Subject: Vacuum interrupter for our 12 kV pole

We build medium-voltage circuit breakers and need a vacuum interrupter bottle: one sealed pair of contacts for each phase. We cast it into an epoxy pole over a silicone cushion, and nobody opens it again. We need 20,000 a year.

The rating is 12 kV, 1,250 A, 50 Hz, to IEC 62271-100. It must break 31.5 kA, carry that for 4 s and withstand 80 kA peak. Test voltages are 42 kV for one minute and 75 kV impulse. Resistance from end to end is 15 µΩ at most. Pressure inside must stay below 1.33 mPa for 20 years. Outside, we need 120 mm of clearance between the live ends. The room is 95 mm across and 230 mm long, terminals included.

Our mechanism pulls the moving terminal 9 ± 1 mm at 1.1 m/s and may overshoot by 1 mm. It closes at 0.6 m/s and then presses with up to 3,300 N. Left alone, the contacts must close themselves with 120 ± 50 N; holding them open may take 180 ± 50 N. The drive is set for at most 1.1 kg of moving parts. Allow for 3 mm of contact wear.

The fixed end meets a flat 44 mm conductor pad with one M16 bolt (60 N·m) and two 6 mm pins, 31 mm apart. The moving end is a 30 mm round stem with flats 27 mm apart for our braid clamp and spanner, with at least 30 mm of it clear even when worn. An M12 push rod screws into it, at least 18 mm deep, at 40 N·m. Fitters sometimes forget the spanner, and that must not cost us the vacuum. Both terminals are to be silvered.

The maker is a vacuum-tube shop with its own presses and lathes. Its furnaces can give each bottle two runs at most, and it has no labour for fitting parts to each other by hand.

# The design

**What the ratings ask of a small bottle**

Three loads set the sizes. The first is 1,250 A for years, with 15 µΩ as the limit: 1,250² × 15 µΩ = 23 W, which leaves almost wholly along the terminals, since vacuum conducts no heat. The second is 31.5 kA, as an arc when opening and as heating for 4 s when closed. The third is 3,300 N through the closed contacts. All copper will be soft after brazing, so stresses in it must stay low.

**Keeping a 31.5 kA arc spread out**

Plain butt contacts keep an arc diffuse only to roughly 10 kA. Filling the whole 95 mm of room would raise the contacts from 54 to about 63 mm, only 36% more area. Spiral contacts that drive the arc round the rim are the nearer rival and have less resistance, but their arc stays narrow and melts more metal, which spends the 3 mm of wear.

I choose an axial magnetic field. Each contact is a copper cup, 54 mm outside and 38 mm inside, with six slots lying 24° from the horizontal. The fingers between them form a coil. Both cups have the same hand, so their fields add; I estimate 6 mT per kA, to be tested. Together the fingers have about 1,156 × sin 24° − 6 × 1.6 × 8 = 393 mm², the narrowest copper in the path. That gives 3.2 A/mm² in service, and about 170 K of heating from cold in 4 s at 31.5 kA.

The discs on the cups are copper-chromium, which resists welding. Six radial slots break eddy currents that would weaken the field.

**Taking the closing force past the coil**

Slanted fingers would flex under 3,300 N. A 304L spool therefore stands between cup floor and disc. Its 14 mm post has 154 mm², so it sees 21 MPa. Its resistance is about 40 µΩ against 1.3 µΩ for the fingers, so only some 3% of the current bypasses the coil. A copper post would take more than half.

**One tube and two ceramic seals**

The insulator must survive brazing, which rules out glass. Two alumina tubes with a metal ring between them would hold an inner shield easily, but need four ceramic seals. I take one tube, 86 mm outside, 76 mm inside and 132 mm long, with a rib in its bore for the shield.

Steel caps shrink more than alumina as the braze cools. Each 1 mm cap is therefore thinned to a 0.4 mm lip over its last 3.5 mm, which should yield before the ceramic is overloaded.

**Catching metal without spoiling the insulation**

Vapour from the arc would coat the tube and make it conduct. A 1 mm copper shield surrounds the contacts at 9 mm, the same as the open gap. It floats electrically. A shoulder lies under the rib and a bead is rolled out over it. Both of its ends are curled, so no cut edge faces the field. End shields cover the brazed edges of the ceramic in the same spirit.

**Moving a stem through a vacuum wall**

A 316L bellows with 18 folds seals the stem. Placed outside, it would make the bottle too long: 120 mm of clearance, 13.5 mm for the fixed end, 6 mm of cap, 66 mm of bellows and 30 mm of stem are already 235.5 mm. Inside, it uses tube length that the clearance demands anyway.

Its mean diameter of 42 mm gives 1,385 mm², so the atmosphere closes the contacts with 140 N. It is 67 mm long when free, 66 closed, 57 at a 9 mm gap and 69 with worn discs. At an estimated 6.1 N/mm that makes 146 N closed, 128 N worn and 201 N open. A thin steel cup round it stops droplets from the arc.

The moving stem is 30 mm, as the clamp asks, but only 23.9 mm over its inner 37.6 mm. Left at 30 mm beyond the cup's socket, it would weigh 80 g more and take the moving parts to the 1.1 kg limit.

**When the spanner is forgotten**

Bellows hardly tolerate twist; I estimate yield at about 0.6°. The spanner flats could run on through a guide, but with 0.08 mm of play their short half-width of 6.5 mm allows 0.35°. Two 5 mm keyways, with their flanks about 14 mm off the axis, allow 0.16°. The guide is PPS-GF40, which bears the heat. Lugs behind its keys sit tight in notches of the steel collar. The full 40 N·m puts about 1,400 N on each key, or 38 MPa.

A shoulder on the stem meets the guide at 12 mm. The widest stroke of 10 mm, 1.5 mm for overshoot and 0.5 mm for the stack's tolerance make up this 12 mm, so the bellows never becomes the stop.

**Threads in soft copper**

At 40 N·m the M12 rod pulls about 40 / (0.2 × 0.012) = 16.7 kN. At 18 mm of engagement the copper threads would be near yield, so the thread is 28 mm deep and I recommend using 24. The M16 thread is 26 mm deep. Its clamped pad holds most of the bolt's torque by friction, and the pins prevent turning before that.

**Forming 20,000 a year**

- The tube is pressed isostatically, turned green and fired. Only its ends are ground, so the rib has clearance for firing scatter.
- Caps and shields are drawn, which suits open shapes with generous bends.
- Cups and the fixed stem are forged, then turned. The cup's slots are plane, so an 80 mm saw cuts them.
- Discs are pressed and sintered with their slots, then turned.
- Moving stem, supports, collar and boss are turned from bar or tube.
- The guide is moulded with draft outside; its bore and keys are broached parallel.
- The bellows is hydroformed. The getter strip, which absorbs stray gas, is bought.

**Two furnace runs**

1. Spot weld the getter to the lower end shield. Stack the fixed end: cap, stem, end shield, cup, support, disc.
2. Stack the moving end: cup, support, disc, bellows shield, stem, bellows, collar, end shield, cap. Jigs align disc slots with cup slots, and collar notches with keyways.
3. Braze both ends with silver-copper near 830 °C and leak-test them.
4. Push the main shield into the tube from below, its upper end still straight. Roll the bead over the rib, then curl that end.
5. Lower the tube onto the fixed end and the moving end into the tube. Seal both ceramic joints in vacuum with silver-copper-indium near 750 °C, which leaves the first joints solid. The furnace's vacuum becomes the bottle's.
6. Silver the terminals, slide in the guide, then screw on and lock the brass boss that holds it.

**Verdicts and weak spots**

- Room of 95 by 230 mm: met, 86 mm across and 205 mm long, or 217 mm with the stem right out.
- Outside clearance: met, 132 mm.
- Stroke and overshoot: met, 12 mm to the shoulder. This shoulder is for handling only; the breaker needs its own stop.
- Speeds of 1.1 and 0.6 m/s: to be tested.
- Wear of 3 mm: met in travel, as the keyways run on and the bellows is only 2 mm past its free length. Screening is missed, as told below.
- Closing load of 3,300 N: met by calculation, with 21 MPa in the steel and about 13 MPa in the copper under it, against yields near 170 and 40 MPa.
- Self-closing and holding force: 128 to 146 N, and up to 207 N at a 10 mm gap. Both are inside their bands of 70–170 and 130–230 N, even with 10 N of weight either way, but the bellows' stiffness is to be tested.
- Moving mass: met at 1.02 kg (stem 0.64, cup 0.23, disc 0.08, shield and support 0.07) plus some 0.02 kg for half the bellows, against 1.1 kg, with little to spare.
- Resistance, and temperature at 1,250 A: to be tested. The metal takes an estimated 8 µΩ, leaving 7 for the contact spots.
- 42 kV and 75 kV: to be tested. The tightest place is 6.9 mm between bellows shield and main shield; the floating shield puts a second gap in series. With discs worn by 3 mm, a 9 mm stroke leaves the bellows shield's edge 1 mm short of the end shield that should screen it. The bellows shield must grow by 3 mm, which still clears the collar by 1 mm at full stroke.
- Breaking 31.5 kA, carrying it for 4 s, and 80 kA peak: to be tested.
- Pressure over 20 years: to be tested. Stress in the ceramic at the lips is the main doubt, to be calculated before release.
- Terminals: sizes met. The fixed pad is 43.8 mm across, the rod has 27 mm of full thread, and 37 mm of stem stays clear when worn. Strength of the soft threads isn't shown: please confirm 24 mm of engagement for the rod, and both torques need a test. Otherwise steel inserts must go in.
- Forgotten spanner: to be tested. I estimate 0.37° of twist in all, against the 0.6° that yields the bellows.
- Two furnace runs and no hand fitting: met, if the tube comes in fired and metallised, and the discs sintered.
- Casting into the pole: to be tested, for resin pressure and shrinkage.
- 20,000 a year: the processes suit it, but furnace capacity is to be worked out.

Once the bottle is cast in, a worn guide means replacing the whole pole.

design.py (build123d, millimetres) builds the pieces and their assembly, and ends with product, the parts list, where each made piece names the folder of its shop programs. Its other words: bodies: what moves as one, the first standing still; joins: how the copies of a body hold; joints: a tree, each at 0 in the pose drawn; holds_by: the pair that keeps a setting, or hand, or load; stops: copies that meet at the end of a range; springs: their two ends; order: each copy with the way it comes from, and how far; show: about six seconds of the product at work; stands: false if it is held, hung or bolted down; mounted: what a wall, door or bench holds; set: formed after fitting; part_of: the larger machine; carries: the load of its use; yearly: how many are made in a year; spec: the ratings, loads, sizes and flows of such a product; tools: tool points with their payload; fills: oil, gas, sand, potting or vacuum in a vessel, not drawn; tolerances: datums, sizes and fits that matter, by piece.

FILE: design.py
"""Vacuum interrupter, 12 kV 1250 A 31.5 kA, standing closed on its fixed terminal."""
from math import acos, asin, degrees, radians, tan

from build123d import *


BORED, PUNCHED = 0.1, 0.2  # play for braze, off the spigot in such a hole
EDGE = 0.3
GAP, WEAR = 9, 3
OVERTRAVEL = 3  # 1 for the widest rated gap, 0.5 for the stack's tolerance, 1.5 for overshoot
TRAVEL = GAP + OVERTRAVEL
CONTACT_FORCE = 3300  # newtons from the breaker's spring, at most

ENVELOPE_D, ENVELOPE_H, ENVELOPE_EDGE = 86, 132, 0.5
ENVELOPE_BORE = 76
RIB_BORE, RIB_Z, RIB_H, RIB_ROOT = 69, 81, 6, 1.5

CAP_D, CAP_H, CAP_RIM_R, CAP_SINK, CAP_FILLET = 81, 9.5, 4, 3.5, 2
CAP_T, CAP_HOLE = 1, 44
LIP_T, LIP_H = 0.4, 3.5
FLANGE_D, FLANGE_T = 50, 2  # of collar and fixed stem, inside the caps

SCREEN_T, SCREEN_BEND = 0.6, 1.5  # sheet of the end and bellows shields
END_SHIELD_BORE, END_SHIELD_H, END_SHIELD_ROUND, END_SHIELD_SKIRT = 61, 11, 2.5, 5
BELLOWS_SHIELD_BORE, BELLOWS_SHIELD_H = 51, 50
SHIELD_T, SHIELD_CURL, CURL_ANGLE = 1, 2, 270
SHIELD_BELLY, SHIELD_NECK = 56.5, 12  # under and over the rib
SHIELD_TAPER, TAPER_ANGLE = 7, 15  # keeps the lower rim off the ceramic
GETTER = (3.5, 10, 0.4)

STEM_D, STEM_AF, STEM_PROUD = 30, 27, 40
ROD_THREAD, ROD_PITCH = 12, 1.75  # ISO 261 M12 for the push rod; the flats are ISO 272
TERMINAL_THREAD, TERMINAL_PITCH = 16, 2  # ISO 261 M16 for the conductor
ROD_DEPTH, TERMINAL_DEPTH = 28, 26  # long, as the furnace leaves the copper soft
DRILL_PAST, DRILL_POINT = 6, 140
COUNTERSINK = 1
TERMINAL_PROUD, TERMINAL_FILLET = 4, 3
PIN_HOLE, PIN_DEPTH, PIN_CIRCLE = 6, 6, 31  # for ISO 8752 pins in the conductor, which take the bolt's torque
STOP_D, STOP_H = 32, 2
SPIGOT_D, FOIL = 24, 0.1

CONTACT_D, CUP_BORE, CUP_H, CUP_DEPTH = 54, 38, 18, 12
CUP_BACK_D, CUP_CONE, CUP_ROUND = 42, 2.5, 2
SLOTS, SLOT_W, SLOT_SLOPE, SLOT_MOUTH = 6, 1.6, 24, 10
SAW_D, SAW_AT = 80, (-3, -47)  # DIN 1838 saw, in the slot's plane from its mouth
SUPPORT_D, SUPPORT_POST, SUPPORT_FLANGE, REGISTER = 24, 14, 2, 1
DISC_T, DISC_FACE, DISC_BEVEL, DISC_ROUND, DISC_SPIGOT = 4, 42, 1, 2, 2
DISC_SLOT_W, DISC_SLOT_ROOT = 2, 13

BELLOWS_D, BELLOWS_BORE, BELLOWS_H, BELLOWS_FREE = 48, 36, 66, 67  # over the cuffs
CUFF, LEAD_IN = 2, 0.5

BOSS_D, BOSS_TOP_D, BOSS_FOOT_D, BOSS_H, BOSS_ROUND, BOSS_HOLE = 51, 47, 49, 13, 5, 31
BOSS_T, BOSS_LIFT = 1.5, 0.5
BOSS_THREAD, BOSS_PITCH = 42, 1.5  # ISO 261 M42 x 1.5
RELIEF_W, RELIEF_DEPTH = 3, 1
COLLAR_BORE, COLLAR_RIM = 34, 53
GUIDE_H, GUIDE_FLANGE_D, GUIDE_T, GUIDE_FILLET = 28, 39.5, 2, 0.5
GUIDE_PLAY, SLEEVE_PLAY, DRAFT = 0.08, 0.2, 0.5
KEYS, KEY_W = 2, 5
LUG_W, LUG_H, LUG_TIGHT, NOTCH_H = 5, 6.5, 0.04, 7

CAP_FLOOR = CAP_H - CAP_SINK
CUFF_SEAT = CUFF + LEAD_IN
HUB_H = SCREEN_T + CUFF_SEAT
SUPPORT_H = CUP_DEPTH + REGISTER - DISC_SPIGOT
BELLOWS_SHIELD_HOLE = BELLOWS_BORE - BORED + PUNCHED
SHIELD_BORE = CONTACT_D + 2 * GAP
SHIELD_WAIST = SHIELD_BORE - 4 * SHIELD_CURL + 2 * SHIELD_T
COLLAR_H = CAP_T + BOSS_LIFT + BOSS_H - BOSS_T - GUIDE_T
COLLAR_STEP = SCREEN_T + FOIL
BOSS_FOOT_H, BOSS_TOP_H = [(BOSS_ROUND ** 2 - (BOSS_ROUND - (BOSS_D - d) / 2) ** 2) ** 0.5 for d in (BOSS_FOOT_D, BOSS_TOP_D)]
SLOT_PLACE = Location((SLOT_MOUTH, 0, CUP_H), (0, -SLOT_SLOPE, 0))
DISC_TURN = degrees(asin(4 * SLOT_MOUTH / (CONTACT_D + CUP_BORE))) - 90  # disc slots over cup slots

# Heights above the terminal face
Z_ENVELOPE = TERMINAL_PROUD + CAP_H
Z_UPPER_CAP = Z_ENVELOPE + ENVELOPE_H
Z_FLOOR = Z_ENVELOPE - CAP_FLOOR + CAP_T
Z_CEILING = Z_UPPER_CAP + CAP_FLOOR - CAP_T
Z_BOSS = Z_UPPER_CAP + CAP_FLOOR + BOSS_LIFT
Z_TOP = Z_BOSS + BOSS_H + STEM_PROUD
Z_GUIDE = Z_CEILING + COLLAR_H
Z_BELLOWS = Z_CEILING - FLANGE_T - BELLOWS_H
Z_STEM = Z_BELLOWS - SCREEN_T
Z_CONTACT = Z_STEM - CUP_H - DISC_T

STEM_H = Z_TOP - Z_STEM
STOP_Z = Z_GUIDE - GUIDE_H - TRAVEL - Z_STEM
FIXED_SHOULDER = Z_CONTACT - DISC_T - CUP_H - HUB_H
FIXED_H = FIXED_SHOULDER + HUB_H - FOIL


def shaft_r(hole, play=BORED):
    """Radius of the spigot that is brazed into a hole."""
    return (hole - play) / 2


def corners(sketch, *points):
    return [sketch.vertices().sort_by_distance(point)[0] for point in points]


def sheet_ring(middle, thickness):
    """A drawn shell: the middle line of its sheet, thickened and revolved."""
    with BuildPart() as ring:
        with BuildSketch(Plane.XZ):
            trace(middle, thickness)
        revolve(axis=Axis.Z)
    return ring.part


def tapped_hole(d, pitch, depth):
    """The room of a countersunk blind thread, from z = 0 upward."""
    core, drilled = (d - pitch) / 2, depth + DRILL_PAST
    with BuildPart() as hole:
        with BuildSketch(Plane.XZ):
            Polygon((0, 0), (d / 2 + COUNTERSINK, 0), (d / 2, COUNTERSINK), (d / 2, depth), (core, depth),
                    (core, drilled), (0, drilled + core / tan(radians(DRILL_POINT / 2))), align=None)
        revolve(axis=Axis.Z)
    return hole.part


def make_envelope():
    """The rib in its bore carries the main shield."""
    outer, bore, rib = ENVELOPE_D / 2, ENVELOPE_BORE / 2, RIB_BORE / 2
    ends = [(bore, 0), (outer, 0), (outer, ENVELOPE_H), (bore, ENVELOPE_H)]
    roots, crest = [[(r, RIB_Z + RIB_H), (r, RIB_Z)] for r in (bore, rib)]
    with BuildPart() as envelope:
        with BuildSketch(Plane.XZ) as section:
            Polygon(*ends, roots[0], *crest, roots[1], align=None)
            chamfer(corners(section, *ends), ENVELOPE_EDGE)
            fillet(corners(section, *roots), RIB_ROOT)
            fillet(corners(section, *crest), EDGE)
        revolve(axis=Axis.Z)
    return envelope.part


def cap_shell(stock=0):
    """The cap as drawn, with stock on its sealing edge."""
    dip = degrees(acos(1 - CAP_SINK / (CAP_RIM_R + CAP_FILLET)))
    half = CAP_T / 2
    with BuildLine() as middle:
        wall = Line((CAP_D / 2 - half, -stock), (CAP_D / 2 - half, CAP_H - CAP_RIM_R))
        rim = JernArc(wall @ 1, wall % 1, CAP_RIM_R - half, 90 + dip)
        cove = JernArc(rim @ 1, rim % 1, CAP_FILLET + half, -dip)
        Line(cove @ 1, (CAP_HOLE / 2, CAP_FLOOR - half))
    return sheet_ring(middle.line, CAP_T)


def make_end_cap():
    """Its sealing edge lies on z = 0; the thin lip yields as the braze cools, and spares the ceramic."""
    shell, lip, wall = cap_shell(), CAP_D / 2 - LIP_T, CAP_D / 2 - CAP_T
    with BuildPart() as cap:
        add(shell)
        with BuildSketch(Plane.XZ):
            Polygon((wall, 0), (lip, 0), (lip, LIP_H), (wall, LIP_H + lip - wall), align=None)
        revolve(axis=Axis.Z, mode=Mode.SUBTRACT)
    return cap.part


def make_end_shield():
    """Screens the brazed edge of the ceramic; it is drawn back over a full round, so that its cut edge lies inside the cap."""
    r, half = (END_SHIELD_BORE + SCREEN_T) / 2, SCREEN_T / 2
    top = (r, END_SHIELD_H - END_SHIELD_ROUND)
    with BuildLine() as middle:
        FilletPolyline((FLANGE_D / 2, half), (r, half), top, radius=SCREEN_BEND + half)
        crown = JernArc(top, (0, 1), END_SHIELD_ROUND - half, -180)
        PolarLine(crown @ 1, END_SHIELD_SKIRT, -90)
    return sheet_ring(middle.line, SCREEN_T)


def make_bellows_shield():
    """With the contacts open, its edge stands out of the field, inside the upper end shield."""
    r, half = (BELLOWS_SHIELD_BORE + SCREEN_T) / 2, SCREEN_T / 2
    with BuildLine() as middle:
        FilletPolyline((BELLOWS_SHIELD_HOLE / 2, -half), (r, -half), (r, BELLOWS_SHIELD_H), radius=SCREEN_BEND + half)
    return sheet_ring(middle.line, SCREEN_T)


def make_main_shield():
    """Its shoulder lies under the envelope's rib at z = 0, and a bead is rolled out over the rib after fitting."""
    wall, bend = (SHIELD_BORE + SHIELD_T) / 2, SHIELD_CURL - SHIELD_T / 2
    with BuildLine() as middle:
        taper = JernArc((wall, -SHIELD_BELLY), (0, -1), bend, -TAPER_ANGLE)
        taper = PolarLine(taper @ 1, SHIELD_TAPER, direction=taper % 1)
        JernArc(taper @ 1, taper % 1, bend, -CURL_ANGLE)  # lower rim
        at = Vector(wall, -SHIELD_BELLY)
        for z, turns in ((-SHIELD_CURL, (90, -90)),  # shoulder
                         (RIB_H + SHIELD_T - SHIELD_CURL, (-90, 180, -90)),  # bead
                         (RIB_H + SHIELD_NECK - SHIELD_CURL, (-CURL_ANGLE,))):  # upper rim
            edge = Line(at, (at.X, z))
            for turn in turns:
                edge = JernArc(edge @ 1, edge % 1, bend, turn)
            at = edge @ 1
    return sheet_ring(middle.line, SHIELD_T)


def make_fixed_stem():
    foot, flange, shank, spigot = shaft_r(CAP_HOLE, PUNCHED), shaft_r(FLANGE_D, PUNCHED), STEM_D / 2, shaft_r(SPIGOT_D)
    root = Z_FLOOR + FLANGE_T
    thread = tapped_hole(TERMINAL_THREAD, TERMINAL_PITCH, TERMINAL_DEPTH)
    with BuildPart() as stem:
        with BuildSketch(Plane.XZ) as section:
            Polygon((0, 0), (foot, 0), (foot, Z_FLOOR), (flange, Z_FLOOR), (flange, root), (shank, root),
                    (shank, FIXED_SHOULDER), (spigot, FIXED_SHOULDER), (spigot, FIXED_H), (0, FIXED_H), align=None)
            fillet(corners(section, (shank, root)), TERMINAL_FILLET)
            chamfer(corners(section, (foot, 0), (flange, root), (shank, FIXED_SHOULDER), (spigot, FIXED_H)), EDGE)
        revolve(axis=Axis.Z)
        add(thread, mode=Mode.SUBTRACT)
        with PolarLocations(PIN_CIRCLE / 2, 2):
            Hole(PIN_HOLE / 2, PIN_DEPTH)
    return stem.part


def make_moving_stem():
    neck, stop, shank, under = shaft_r(SPIGOT_D), STOP_D / 2, STEM_D / 2, STOP_Z - STOP_H
    thread = tapped_hole(ROD_THREAD, ROD_PITCH, ROD_DEPTH)
    with BuildPart() as stem:
        with BuildSketch(Plane.XZ) as section:
            Polygon((0, 0), (neck, 0), (neck, under), (stop, under), (stop, STOP_Z), (shank, STOP_Z),
                    (shank, STEM_H), (0, STEM_H), align=None)
            chamfer(corners(section, (neck, 0), (stop, under), (shank, STEM_H)), EDGE)
        revolve(axis=Axis.Z)
        # Spanner flats, down to the top of the boss
        with BuildSketch(Plane.XY.offset(STEM_H)):
            Circle(STEM_D)
            Rectangle(STEM_AF, 2 * STEM_D, mode=Mode.SUBTRACT)
        extrude(amount=-STEM_PROUD, mode=Mode.SUBTRACT)
        # A keyway runs on level with each flat, so that the guide's keys slide in from above
        with BuildSketch():
            with PolarLocations(STEM_AF / 2, KEYS):
                Rectangle(KEY_W, KEY_W, align=(Align.MIN, Align.CENTER))
        extrude(amount=STEM_H, mode=Mode.SUBTRACT)
        with Locations(Location((0, 0, STEM_H), (180, 0, 0))):
            add(thread, mode=Mode.SUBTRACT)
    return stem.part


def make_contact_cup():
    """Its slanted fingers are the coil that makes the axial field; its hub takes the stem, and the bellows' lower cuff."""
    outer, bore, floor = CONTACT_D / 2, CUP_BORE / 2, CUP_H - CUP_DEPTH
    socket, hub, recess = SPIGOT_D / 2, shaft_r(BELLOWS_BORE), SUPPORT_D / 2
    with BuildPart() as cup:
        with BuildSketch(Plane.XZ) as section:
            Polygon((0, 0), (socket, 0), (socket, -HUB_H), (hub, -HUB_H), (hub, 0), (CUP_BACK_D / 2, 0), (outer, CUP_CONE),
                    (outer, CUP_H), (bore, CUP_H), (bore, floor), (recess, floor), (recess, floor - REGISTER),
                    (0, floor - REGISTER), align=None)
            fillet(corners(section, (outer, CUP_CONE)), CUP_ROUND)
            chamfer(corners(section, (hub, -HUB_H)), LEAD_IN)
            chamfer(corners(section, (bore, CUP_H)), EDGE)
        revolve(axis=Axis.Z)
        with PolarLocations(0, SLOTS), Locations(SLOT_PLACE * Pos(*SAW_AT)):
            Cylinder(SAW_D / 2, SLOT_W, mode=Mode.SUBTRACT)
    return cup.part


def make_contact_support():
    with BuildPart() as support:
        with BuildSketch(Plane.XZ) as section:
            Rectangle(shaft_r(SUPPORT_D), SUPPORT_H, align=Align.MIN)
            chamfer(section.vertices().group_by(Axis.X)[-1], EDGE)
            with Locations((SUPPORT_POST / 2, SUPPORT_FLANGE)):
                Rectangle(SUPPORT_D, SUPPORT_H - 2 * SUPPORT_FLANGE, align=Align.MIN, mode=Mode.SUBTRACT)
        revolve(axis=Axis.Z)
    return support.part


def disc_slots():
    """Radial slots against eddy currents."""
    with BuildSketch() as slots:
        with PolarLocations(CONTACT_D / 2, SLOTS):
            SlotCenterToCenter(CONTACT_D - 2 * DISC_SLOT_ROOT, DISC_SLOT_W)
    return slots.sketch


def make_contact_disc():
    outer, spigot, slots = CONTACT_D / 2, shaft_r(CUP_BORE), disc_slots()
    with BuildPart() as disc:
        with BuildSketch(Plane.XZ) as section:
            Polygon((0, -DISC_SPIGOT), (spigot, -DISC_SPIGOT), (spigot, 0), (outer, 0), (outer, DISC_T - DISC_BEVEL),
                    (DISC_FACE / 2, DISC_T), (0, DISC_T), align=None)
            fillet(corners(section, (outer, DISC_T - DISC_BEVEL)), DISC_ROUND)
            chamfer(corners(section, (spigot, -DISC_SPIGOT)), EDGE)
        revolve(axis=Axis.Z)
        extrude(slots, amount=DISC_T, both=True, mode=Mode.SUBTRACT)
    return disc.part


def make_bellows():
    # The room that it takes: 18 folds between two plain cuffs, each CUFF long and lapped on a spigot
    with BuildPart() as bellows:
        with BuildSketch():
            Circle(BELLOWS_D / 2)
            Circle(BELLOWS_BORE / 2, mode=Mode.SUBTRACT)
        extrude(amount=BELLOWS_H)
    return bellows.part


def make_collar():
    """Its flange lies under the cap at z = 0; the rim carries the end shield, and the lip takes the bellows' upper cuff."""
    flange, seat = [shaft_r(hole, PUNCHED) for hole in (FLANGE_D, CAP_HOLE)]
    lip, rim, bottom = shaft_r(BELLOWS_BORE), COLLAR_RIM / 2, -FLANGE_T - CUFF_SEAT
    bore, thread, root = COLLAR_BORE / 2, BOSS_THREAD / 2, BOSS_THREAD / 2 - RELIEF_DEPTH
    with BuildPart() as collar:
        with BuildSketch(Plane.XZ) as section:
            Polygon((bore, bottom), (lip, bottom), (lip, -FLANGE_T), (rim, -FLANGE_T), (rim, -COLLAR_STEP), (flange, -COLLAR_STEP),
                    (flange, 0), (seat, 0), (seat, CAP_T), (root, CAP_T), (root, CAP_T + RELIEF_W), (thread, CAP_T + RELIEF_W),
                    (thread, COLLAR_H), (bore, COLLAR_H), align=None)
            chamfer(corners(section, (thread, COLLAR_H)), RELIEF_DEPTH)
            chamfer(corners(section, (bore, COLLAR_H)), GUIDE_FILLET)
            chamfer(corners(section, (lip, bottom)), LEAD_IN)
            chamfer(corners(section, (seat, CAP_T)), EDGE)
        revolve(axis=Axis.Z)
        with Locations((0, 0, COLLAR_H)), PolarLocations(bore, KEYS):
            Box(bore, LUG_W, 2 * NOTCH_H, mode=Mode.SUBTRACT)
    return collar.part


def guide_section(play):
    """The stem's section with play all round: a round bore with two keys."""
    with BuildSketch() as section:
        Circle((STEM_D + play) / 2)
        with PolarLocations((STEM_AF + play) / 2, KEYS):
            Rectangle(KEY_W, KEY_W - play, align=(Align.MIN, Align.CENTER), mode=Mode.SUBTRACT)
    return section.sketch


def guide_body():
    """Its flange lies on the collar at z = 0, and a lug right behind each key sits tight in a notch of the collar."""
    sleeve, flange = (COLLAR_BORE - SLEEVE_PLAY) / 2, GUIDE_FLANGE_D / 2
    with BuildPart() as body:
        with BuildSketch(Plane.XZ) as section:
            Polygon((0, -GUIDE_H), (sleeve - GUIDE_H * tan(radians(DRAFT)), -GUIDE_H), (sleeve, 0), (flange, 0),
                    (flange, GUIDE_T), (0, GUIDE_T), align=None)
            fillet(corners(section, (sleeve, 0)), GUIDE_FILLET)
        revolve(axis=Axis.Z)
        with PolarLocations(flange - EDGE, KEYS):
            Box(LUG_W, LUG_W + LUG_TIGHT, LUG_H, align=(Align.MAX, Align.CENTER, Align.MAX))
    return body.part


def make_guide():
    """Bore and keys are broached parallel: the stem can tilt or twist 0.15 deg, a quarter of what yields the bellows."""
    body, bore = guide_body(), guide_section(GUIDE_PLAY)
    with BuildPart() as guide:
        add(body)
        extrude(bore, amount=GUIDE_H, both=True, mode=Mode.SUBTRACT)
        chamfer(guide.faces().sort_by(Axis.Z)[0].inner_wires()[0].edges(), EDGE)
    return guide.part


def make_boss():
    """The cap nut, which only holds the guide down; it is run on lightly with a strap wrench."""
    outer, thread, ceiling = BOSS_D / 2, BOSS_THREAD / 2, BOSS_H - BOSS_T
    with BuildPart() as boss:
        with BuildSketch(Plane.XZ):
            with BuildLine():
                RadiusArc((BOSS_FOOT_D / 2, 0), (outer, BOSS_FOOT_H), -BOSS_ROUND)
                Line((outer, BOSS_FOOT_H), (outer, BOSS_H - BOSS_TOP_H))
                RadiusArc((outer, BOSS_H - BOSS_TOP_H), (BOSS_TOP_D / 2, BOSS_H), -BOSS_ROUND)
                Polyline((BOSS_TOP_D / 2, BOSS_H), (BOSS_HOLE / 2, BOSS_H), (BOSS_HOLE / 2, ceiling), (thread + EDGE, ceiling),
                         (thread + EDGE, ceiling - RELIEF_W), (thread, ceiling - RELIEF_W), (thread, EDGE), (thread + EDGE, 0),
                         (BOSS_FOOT_D / 2, 0))
            make_face()
        revolve(axis=Axis.Z)
    return boss.part


def make_getter():
    with BuildPart() as getter:
        Box(*GETTER, align=(Align.MIN, Align.CENTER, Align.MIN))
    return getter.part


if __name__ == "__main__":
    flip = Rot(180, 0, 0)
    electrodes = [Pos(Z=Z_CONTACT) * side * Pos(Z=-DISC_T) for side in (Location(), flip)]
    cap, end_shield = make_end_cap(), make_end_shield()
    cup, support, disc = make_contact_cup(), make_contact_support(), make_contact_disc()
    assembly = Compound(children=[
        Location((0, 0, Z_ENVELOPE)) * make_envelope(),  # Envelope-1
        Location((0, 0, Z_ENVELOPE)) * flip * cap,  # End cap-1
        Location((0, 0, Z_UPPER_CAP)) * cap,  # End cap-2
        Location((0, 0, Z_FLOOR)) * end_shield,  # End shield-1
        Location((0, 0, Z_CEILING)) * flip * end_shield,  # End shield-2
        Location((FLANGE_D / 2 + FOIL, 0, Z_FLOOR + SCREEN_T)) * make_getter(),  # Getter-1
        Location((0, 0, Z_ENVELOPE + RIB_Z)) * make_main_shield(),  # Main shield-1
        Location((0, 0, 0)) * make_fixed_stem(),  # Fixed stem-1
        Location((0, 0, Z_STEM)) * make_moving_stem(),  # Moving stem-1
        *[place * Location((0, 0, -CUP_H), -DISC_TURN) * cup for place in electrodes],  # Contact cup
        *[place * Location((0, 0, -CUP_DEPTH - REGISTER)) * support for place in electrodes],  # Contact support
        *[place * disc for place in electrodes],  # Contact disc
        Location((0, 0, Z_BELLOWS)) * make_bellows_shield(),  # Bellows shield-1
        Location((0, 0, Z_BELLOWS)) * make_bellows(),  # Bellows-1
        Location((0, 0, Z_CEILING)) * make_collar(),  # Collar-1
        Location((0, 0, Z_GUIDE)) * make_guide(),  # Guide-1
        Location((0, 0, Z_BOSS)) * make_boss(),  # Boss-1
    ])


def put(copy, travel):
    """A step of the stack: from above, or from below if travel is negative."""
    return {"put": [copy], "from": [0, 0, 1 if travel > 0 else -1], "travel": abs(travel)}


STAINLESS = {"material": "stainless steel 304L", "finish": "stainless steel"}
COPPER = {"material": "copper OFHC", "finish": "copper"}
SILVERED = {"material": "copper OFHC", "finish": "silver"}  # only the end outside the bottle is plated

product = {
    "name": "12 kV vacuum interrupter",
    "yearly": 20000,
    "part_of": "embedded pole of a vacuum circuit breaker",
    "pieces": {
        "Envelope": {"folder": "envelope", "material": "ceramic Al2O3", "finish": "white ceramic"},
        "End cap": {"folder": "end_cap", **STAINLESS},
        "End shield": {"folder": "end_shield", **STAINLESS},
        "Main shield": {"folder": "main_shield", **COPPER, "set": True},
        "Fixed stem": {"folder": "fixed_stem", **SILVERED},
        "Moving stem": {"folder": "moving_stem", **SILVERED},
        "Contact cup": {"folder": "contact_cup", **COPPER},
        "Contact support": {"folder": "contact_support", **STAINLESS},
        "Contact disc": {"folder": "contact_disc", "material": "copper-chromium contact", "finish": "copper"},
        "Bellows shield": {"folder": "bellows_shield", **STAINLESS},
        "Bellows": {"folder": "bellows", "material": "stainless steel 316L", "finish": "stainless steel"},
        "Collar": {"folder": "collar", **STAINLESS, "threads": [
            {"male": True, "d": BOSS_THREAD, "pitch": BOSS_PITCH, "from": [0, 0, COLLAR_H], "to": [0, 0, CAP_T + RELIEF_W]}]},
        "Guide": {"folder": "guide", "material": "PPS-GF40", "finish": "#c4a582 plastic"},
        "Boss": {"folder": "boss", "material": "brass C360", "finish": "nickel", "threads": [
            {"male": False, "d": BOSS_THREAD, "pitch": BOSS_PITCH, "from": [0, 0, 0], "to": [0, 0, BOSS_H - BOSS_T - RELIEF_W]}]},
        "Getter": {"bought": "getter strip 3.5 x 10 x 0.4, Zr-V-Fe on a stainless carrier", "material": "stainless steel 304L",
                   "finish": "blackened steel", "grams": 0.1},
    },
    "bodies": {
        "bottle": ["Envelope-1"],
        "stem": ["Moving stem-1", "Bellows shield-1", "Contact cup-2", "Contact support-2", "Contact disc-2"],  # 1.0 kg
    },
    "joins": [
        ["Getter-1", "End shield-1", "weld"],  # spot weld
        ["Main shield-1", "Envelope-1", "stake"],  # the rolled bead
        # Each end is first brazed by itself with silver-copper eutectic; rings and foils are no pieces here
        *[[f"{a}-{n}", f"{b}-{n}", "braze"] for n in (1, 2) for a, b in (
            ("End shield", "End cap"), ("Contact support", "Contact cup"),
            ("Contact disc", "Contact cup"), ("Contact disc", "Contact support"))],
        ["Fixed stem-1", "End cap-1", "braze"],
        ["Contact cup-1", "Fixed stem-1", "braze"],
        ["Contact cup-2", "Moving stem-1", "braze"],
        ["Bellows shield-1", "Contact cup-2", "braze"],
        ["Bellows-1", "Collar-1", "braze"],
        ["Collar-1", "End cap-2", "braze"],
        # The bottle is sealed under vacuum with silver-copper-indium at 750 C, which leaves those joints solid
        ["End cap-1", "Envelope-1", "braze"],
        ["End cap-2", "Envelope-1", "braze"],
        ["Boss-1", "Collar-1", "glue"],  # the thread holds, and high-temperature thread lock secures it
    ],
    # Atmosphere (140 N) and bellows (6 N) shut the contacts; the breaker's rod opens them and its latches hold them
    # The range is that of new discs; worn ones let the stem sink by WEAR below 0
    "joints": [{"name": "open", "type": "slide", "on": "bottle", "moves": "stem",
                "at": [0, 0, Z_GUIDE], "axis": [0, 0, 1], "range": [0, TRAVEL], "holds_by": "load"}],
    # In service the breaker's own stop ends the stroke at GAP; the guide only saves the bellows in handling
    "stops": [{"joint": "open", "at": 0, "between": ["Contact disc-2", "Contact disc-1"]},
              {"joint": "open", "at": TRAVEL, "between": ["Moving stem-1", "Guide-1"]}],
    "springs": [{"copy": "Bellows-1", "from": ["stem", [0, 0, Z_BELLOWS]], "to": ["bottle", [0, 0, Z_BELLOWS + BELLOWS_H]]}],
    "fills": [{"in": "Envelope-1", "of": "vacuum", "litres": 0.4}],
    "carries": [{"on": ["Moving stem-1"], "newtons": CONTACT_FORCE}],
    "stands": False,
    "mounted": ["Fixed stem-1"],  # the pole's epoxy also holds the envelope
    # Furnace jigs centre the stacks; a blade clocks each disc's slots on its cup's, and a dummy guide the collar on the keyways
    "order": [
        {"group": "sealed bottle", "steps": [
            {"group": "fixed end", "steps": [
                {"group": "getter shield", "steps": [{"put": ["End shield-1"]}, put("Getter-1", 15)]},
                {"put": ["End cap-1"]}, put("Fixed stem-1", 20), put("@getter shield", 50), put("Contact cup-1", 20),
                put("Contact support-1", 20), put("Contact disc-1", 20)]},
            {"group": "moving end", "steps": [  # leak-tested before it goes in
                {"put": ["Contact cup-2"]}, put("Contact support-2", -20), put("Contact disc-2", -20), put("Bellows shield-1", 20),
                put("Moving stem-1", 45), put("Bellows-1", 130), put("Collar-1", 65), put("End shield-2", 70), put("End cap-2", 65)]},
            {"group": "shielded envelope", "steps": [{"put": ["Envelope-1"]}, put("Main shield-1", -115)]},
            {"put": ["@fixed end"]}, put("@shielded envelope", 65), put("@moving end", 95)]},
        {"put": ["@sealed bottle"]}, put("Guide-1", 80), put("Boss-1", 60),
    ],
    # The flanks that keep twist off the bellows
    "tolerances": {piece: {"features": [{"at": [x * (STEM_AF + STEM_D) / 4, y * width / 2, z], "place": 0.015}
                                        for x in (1, -1) for y in (1, -1)]}
                   for piece, width, z in (("Moving stem", KEY_W, Z_GUIDE - Z_STEM), ("Guide", KEY_W - GUIDE_PLAY, 0))},
    "show": [{"move": {"open": to}, "seconds": seconds} for to, seconds in ((GAP, 1), (0, 2), (GAP, 1), (0, 2))],
    "spec": {
        # The heat runs along the stems to the pole's conductors, and only there into the air
        "volts": 12000, "amps": 1250, "hz": 50, "ka": 31.5, "bil_kv": 75, "watts_lost": 23, "cooling": "AN", "grams": 2800,
        "loads": [{"on": "Moving stem-1", "newtons": CONTACT_FORCE, "way": [0, 0, -1], "at": [0, 0, Z_TOP]}],
        "size": [ENVELOPE_D, ENVELOPE_D, Z_TOP],
        "mates": [["Moving stem-1", f"M{ROD_THREAD}"], ["Fixed stem-1", f"M{TERMINAL_THREAD}"]],
        # So the bare bottle comes off; once it is cast in, the whole pole is changed
        "swap": {"pull": [0, 0, 1], "grip": "Envelope-1", "release": "terminal bolt and push rod", "live": False, "tools": True},
    },
}
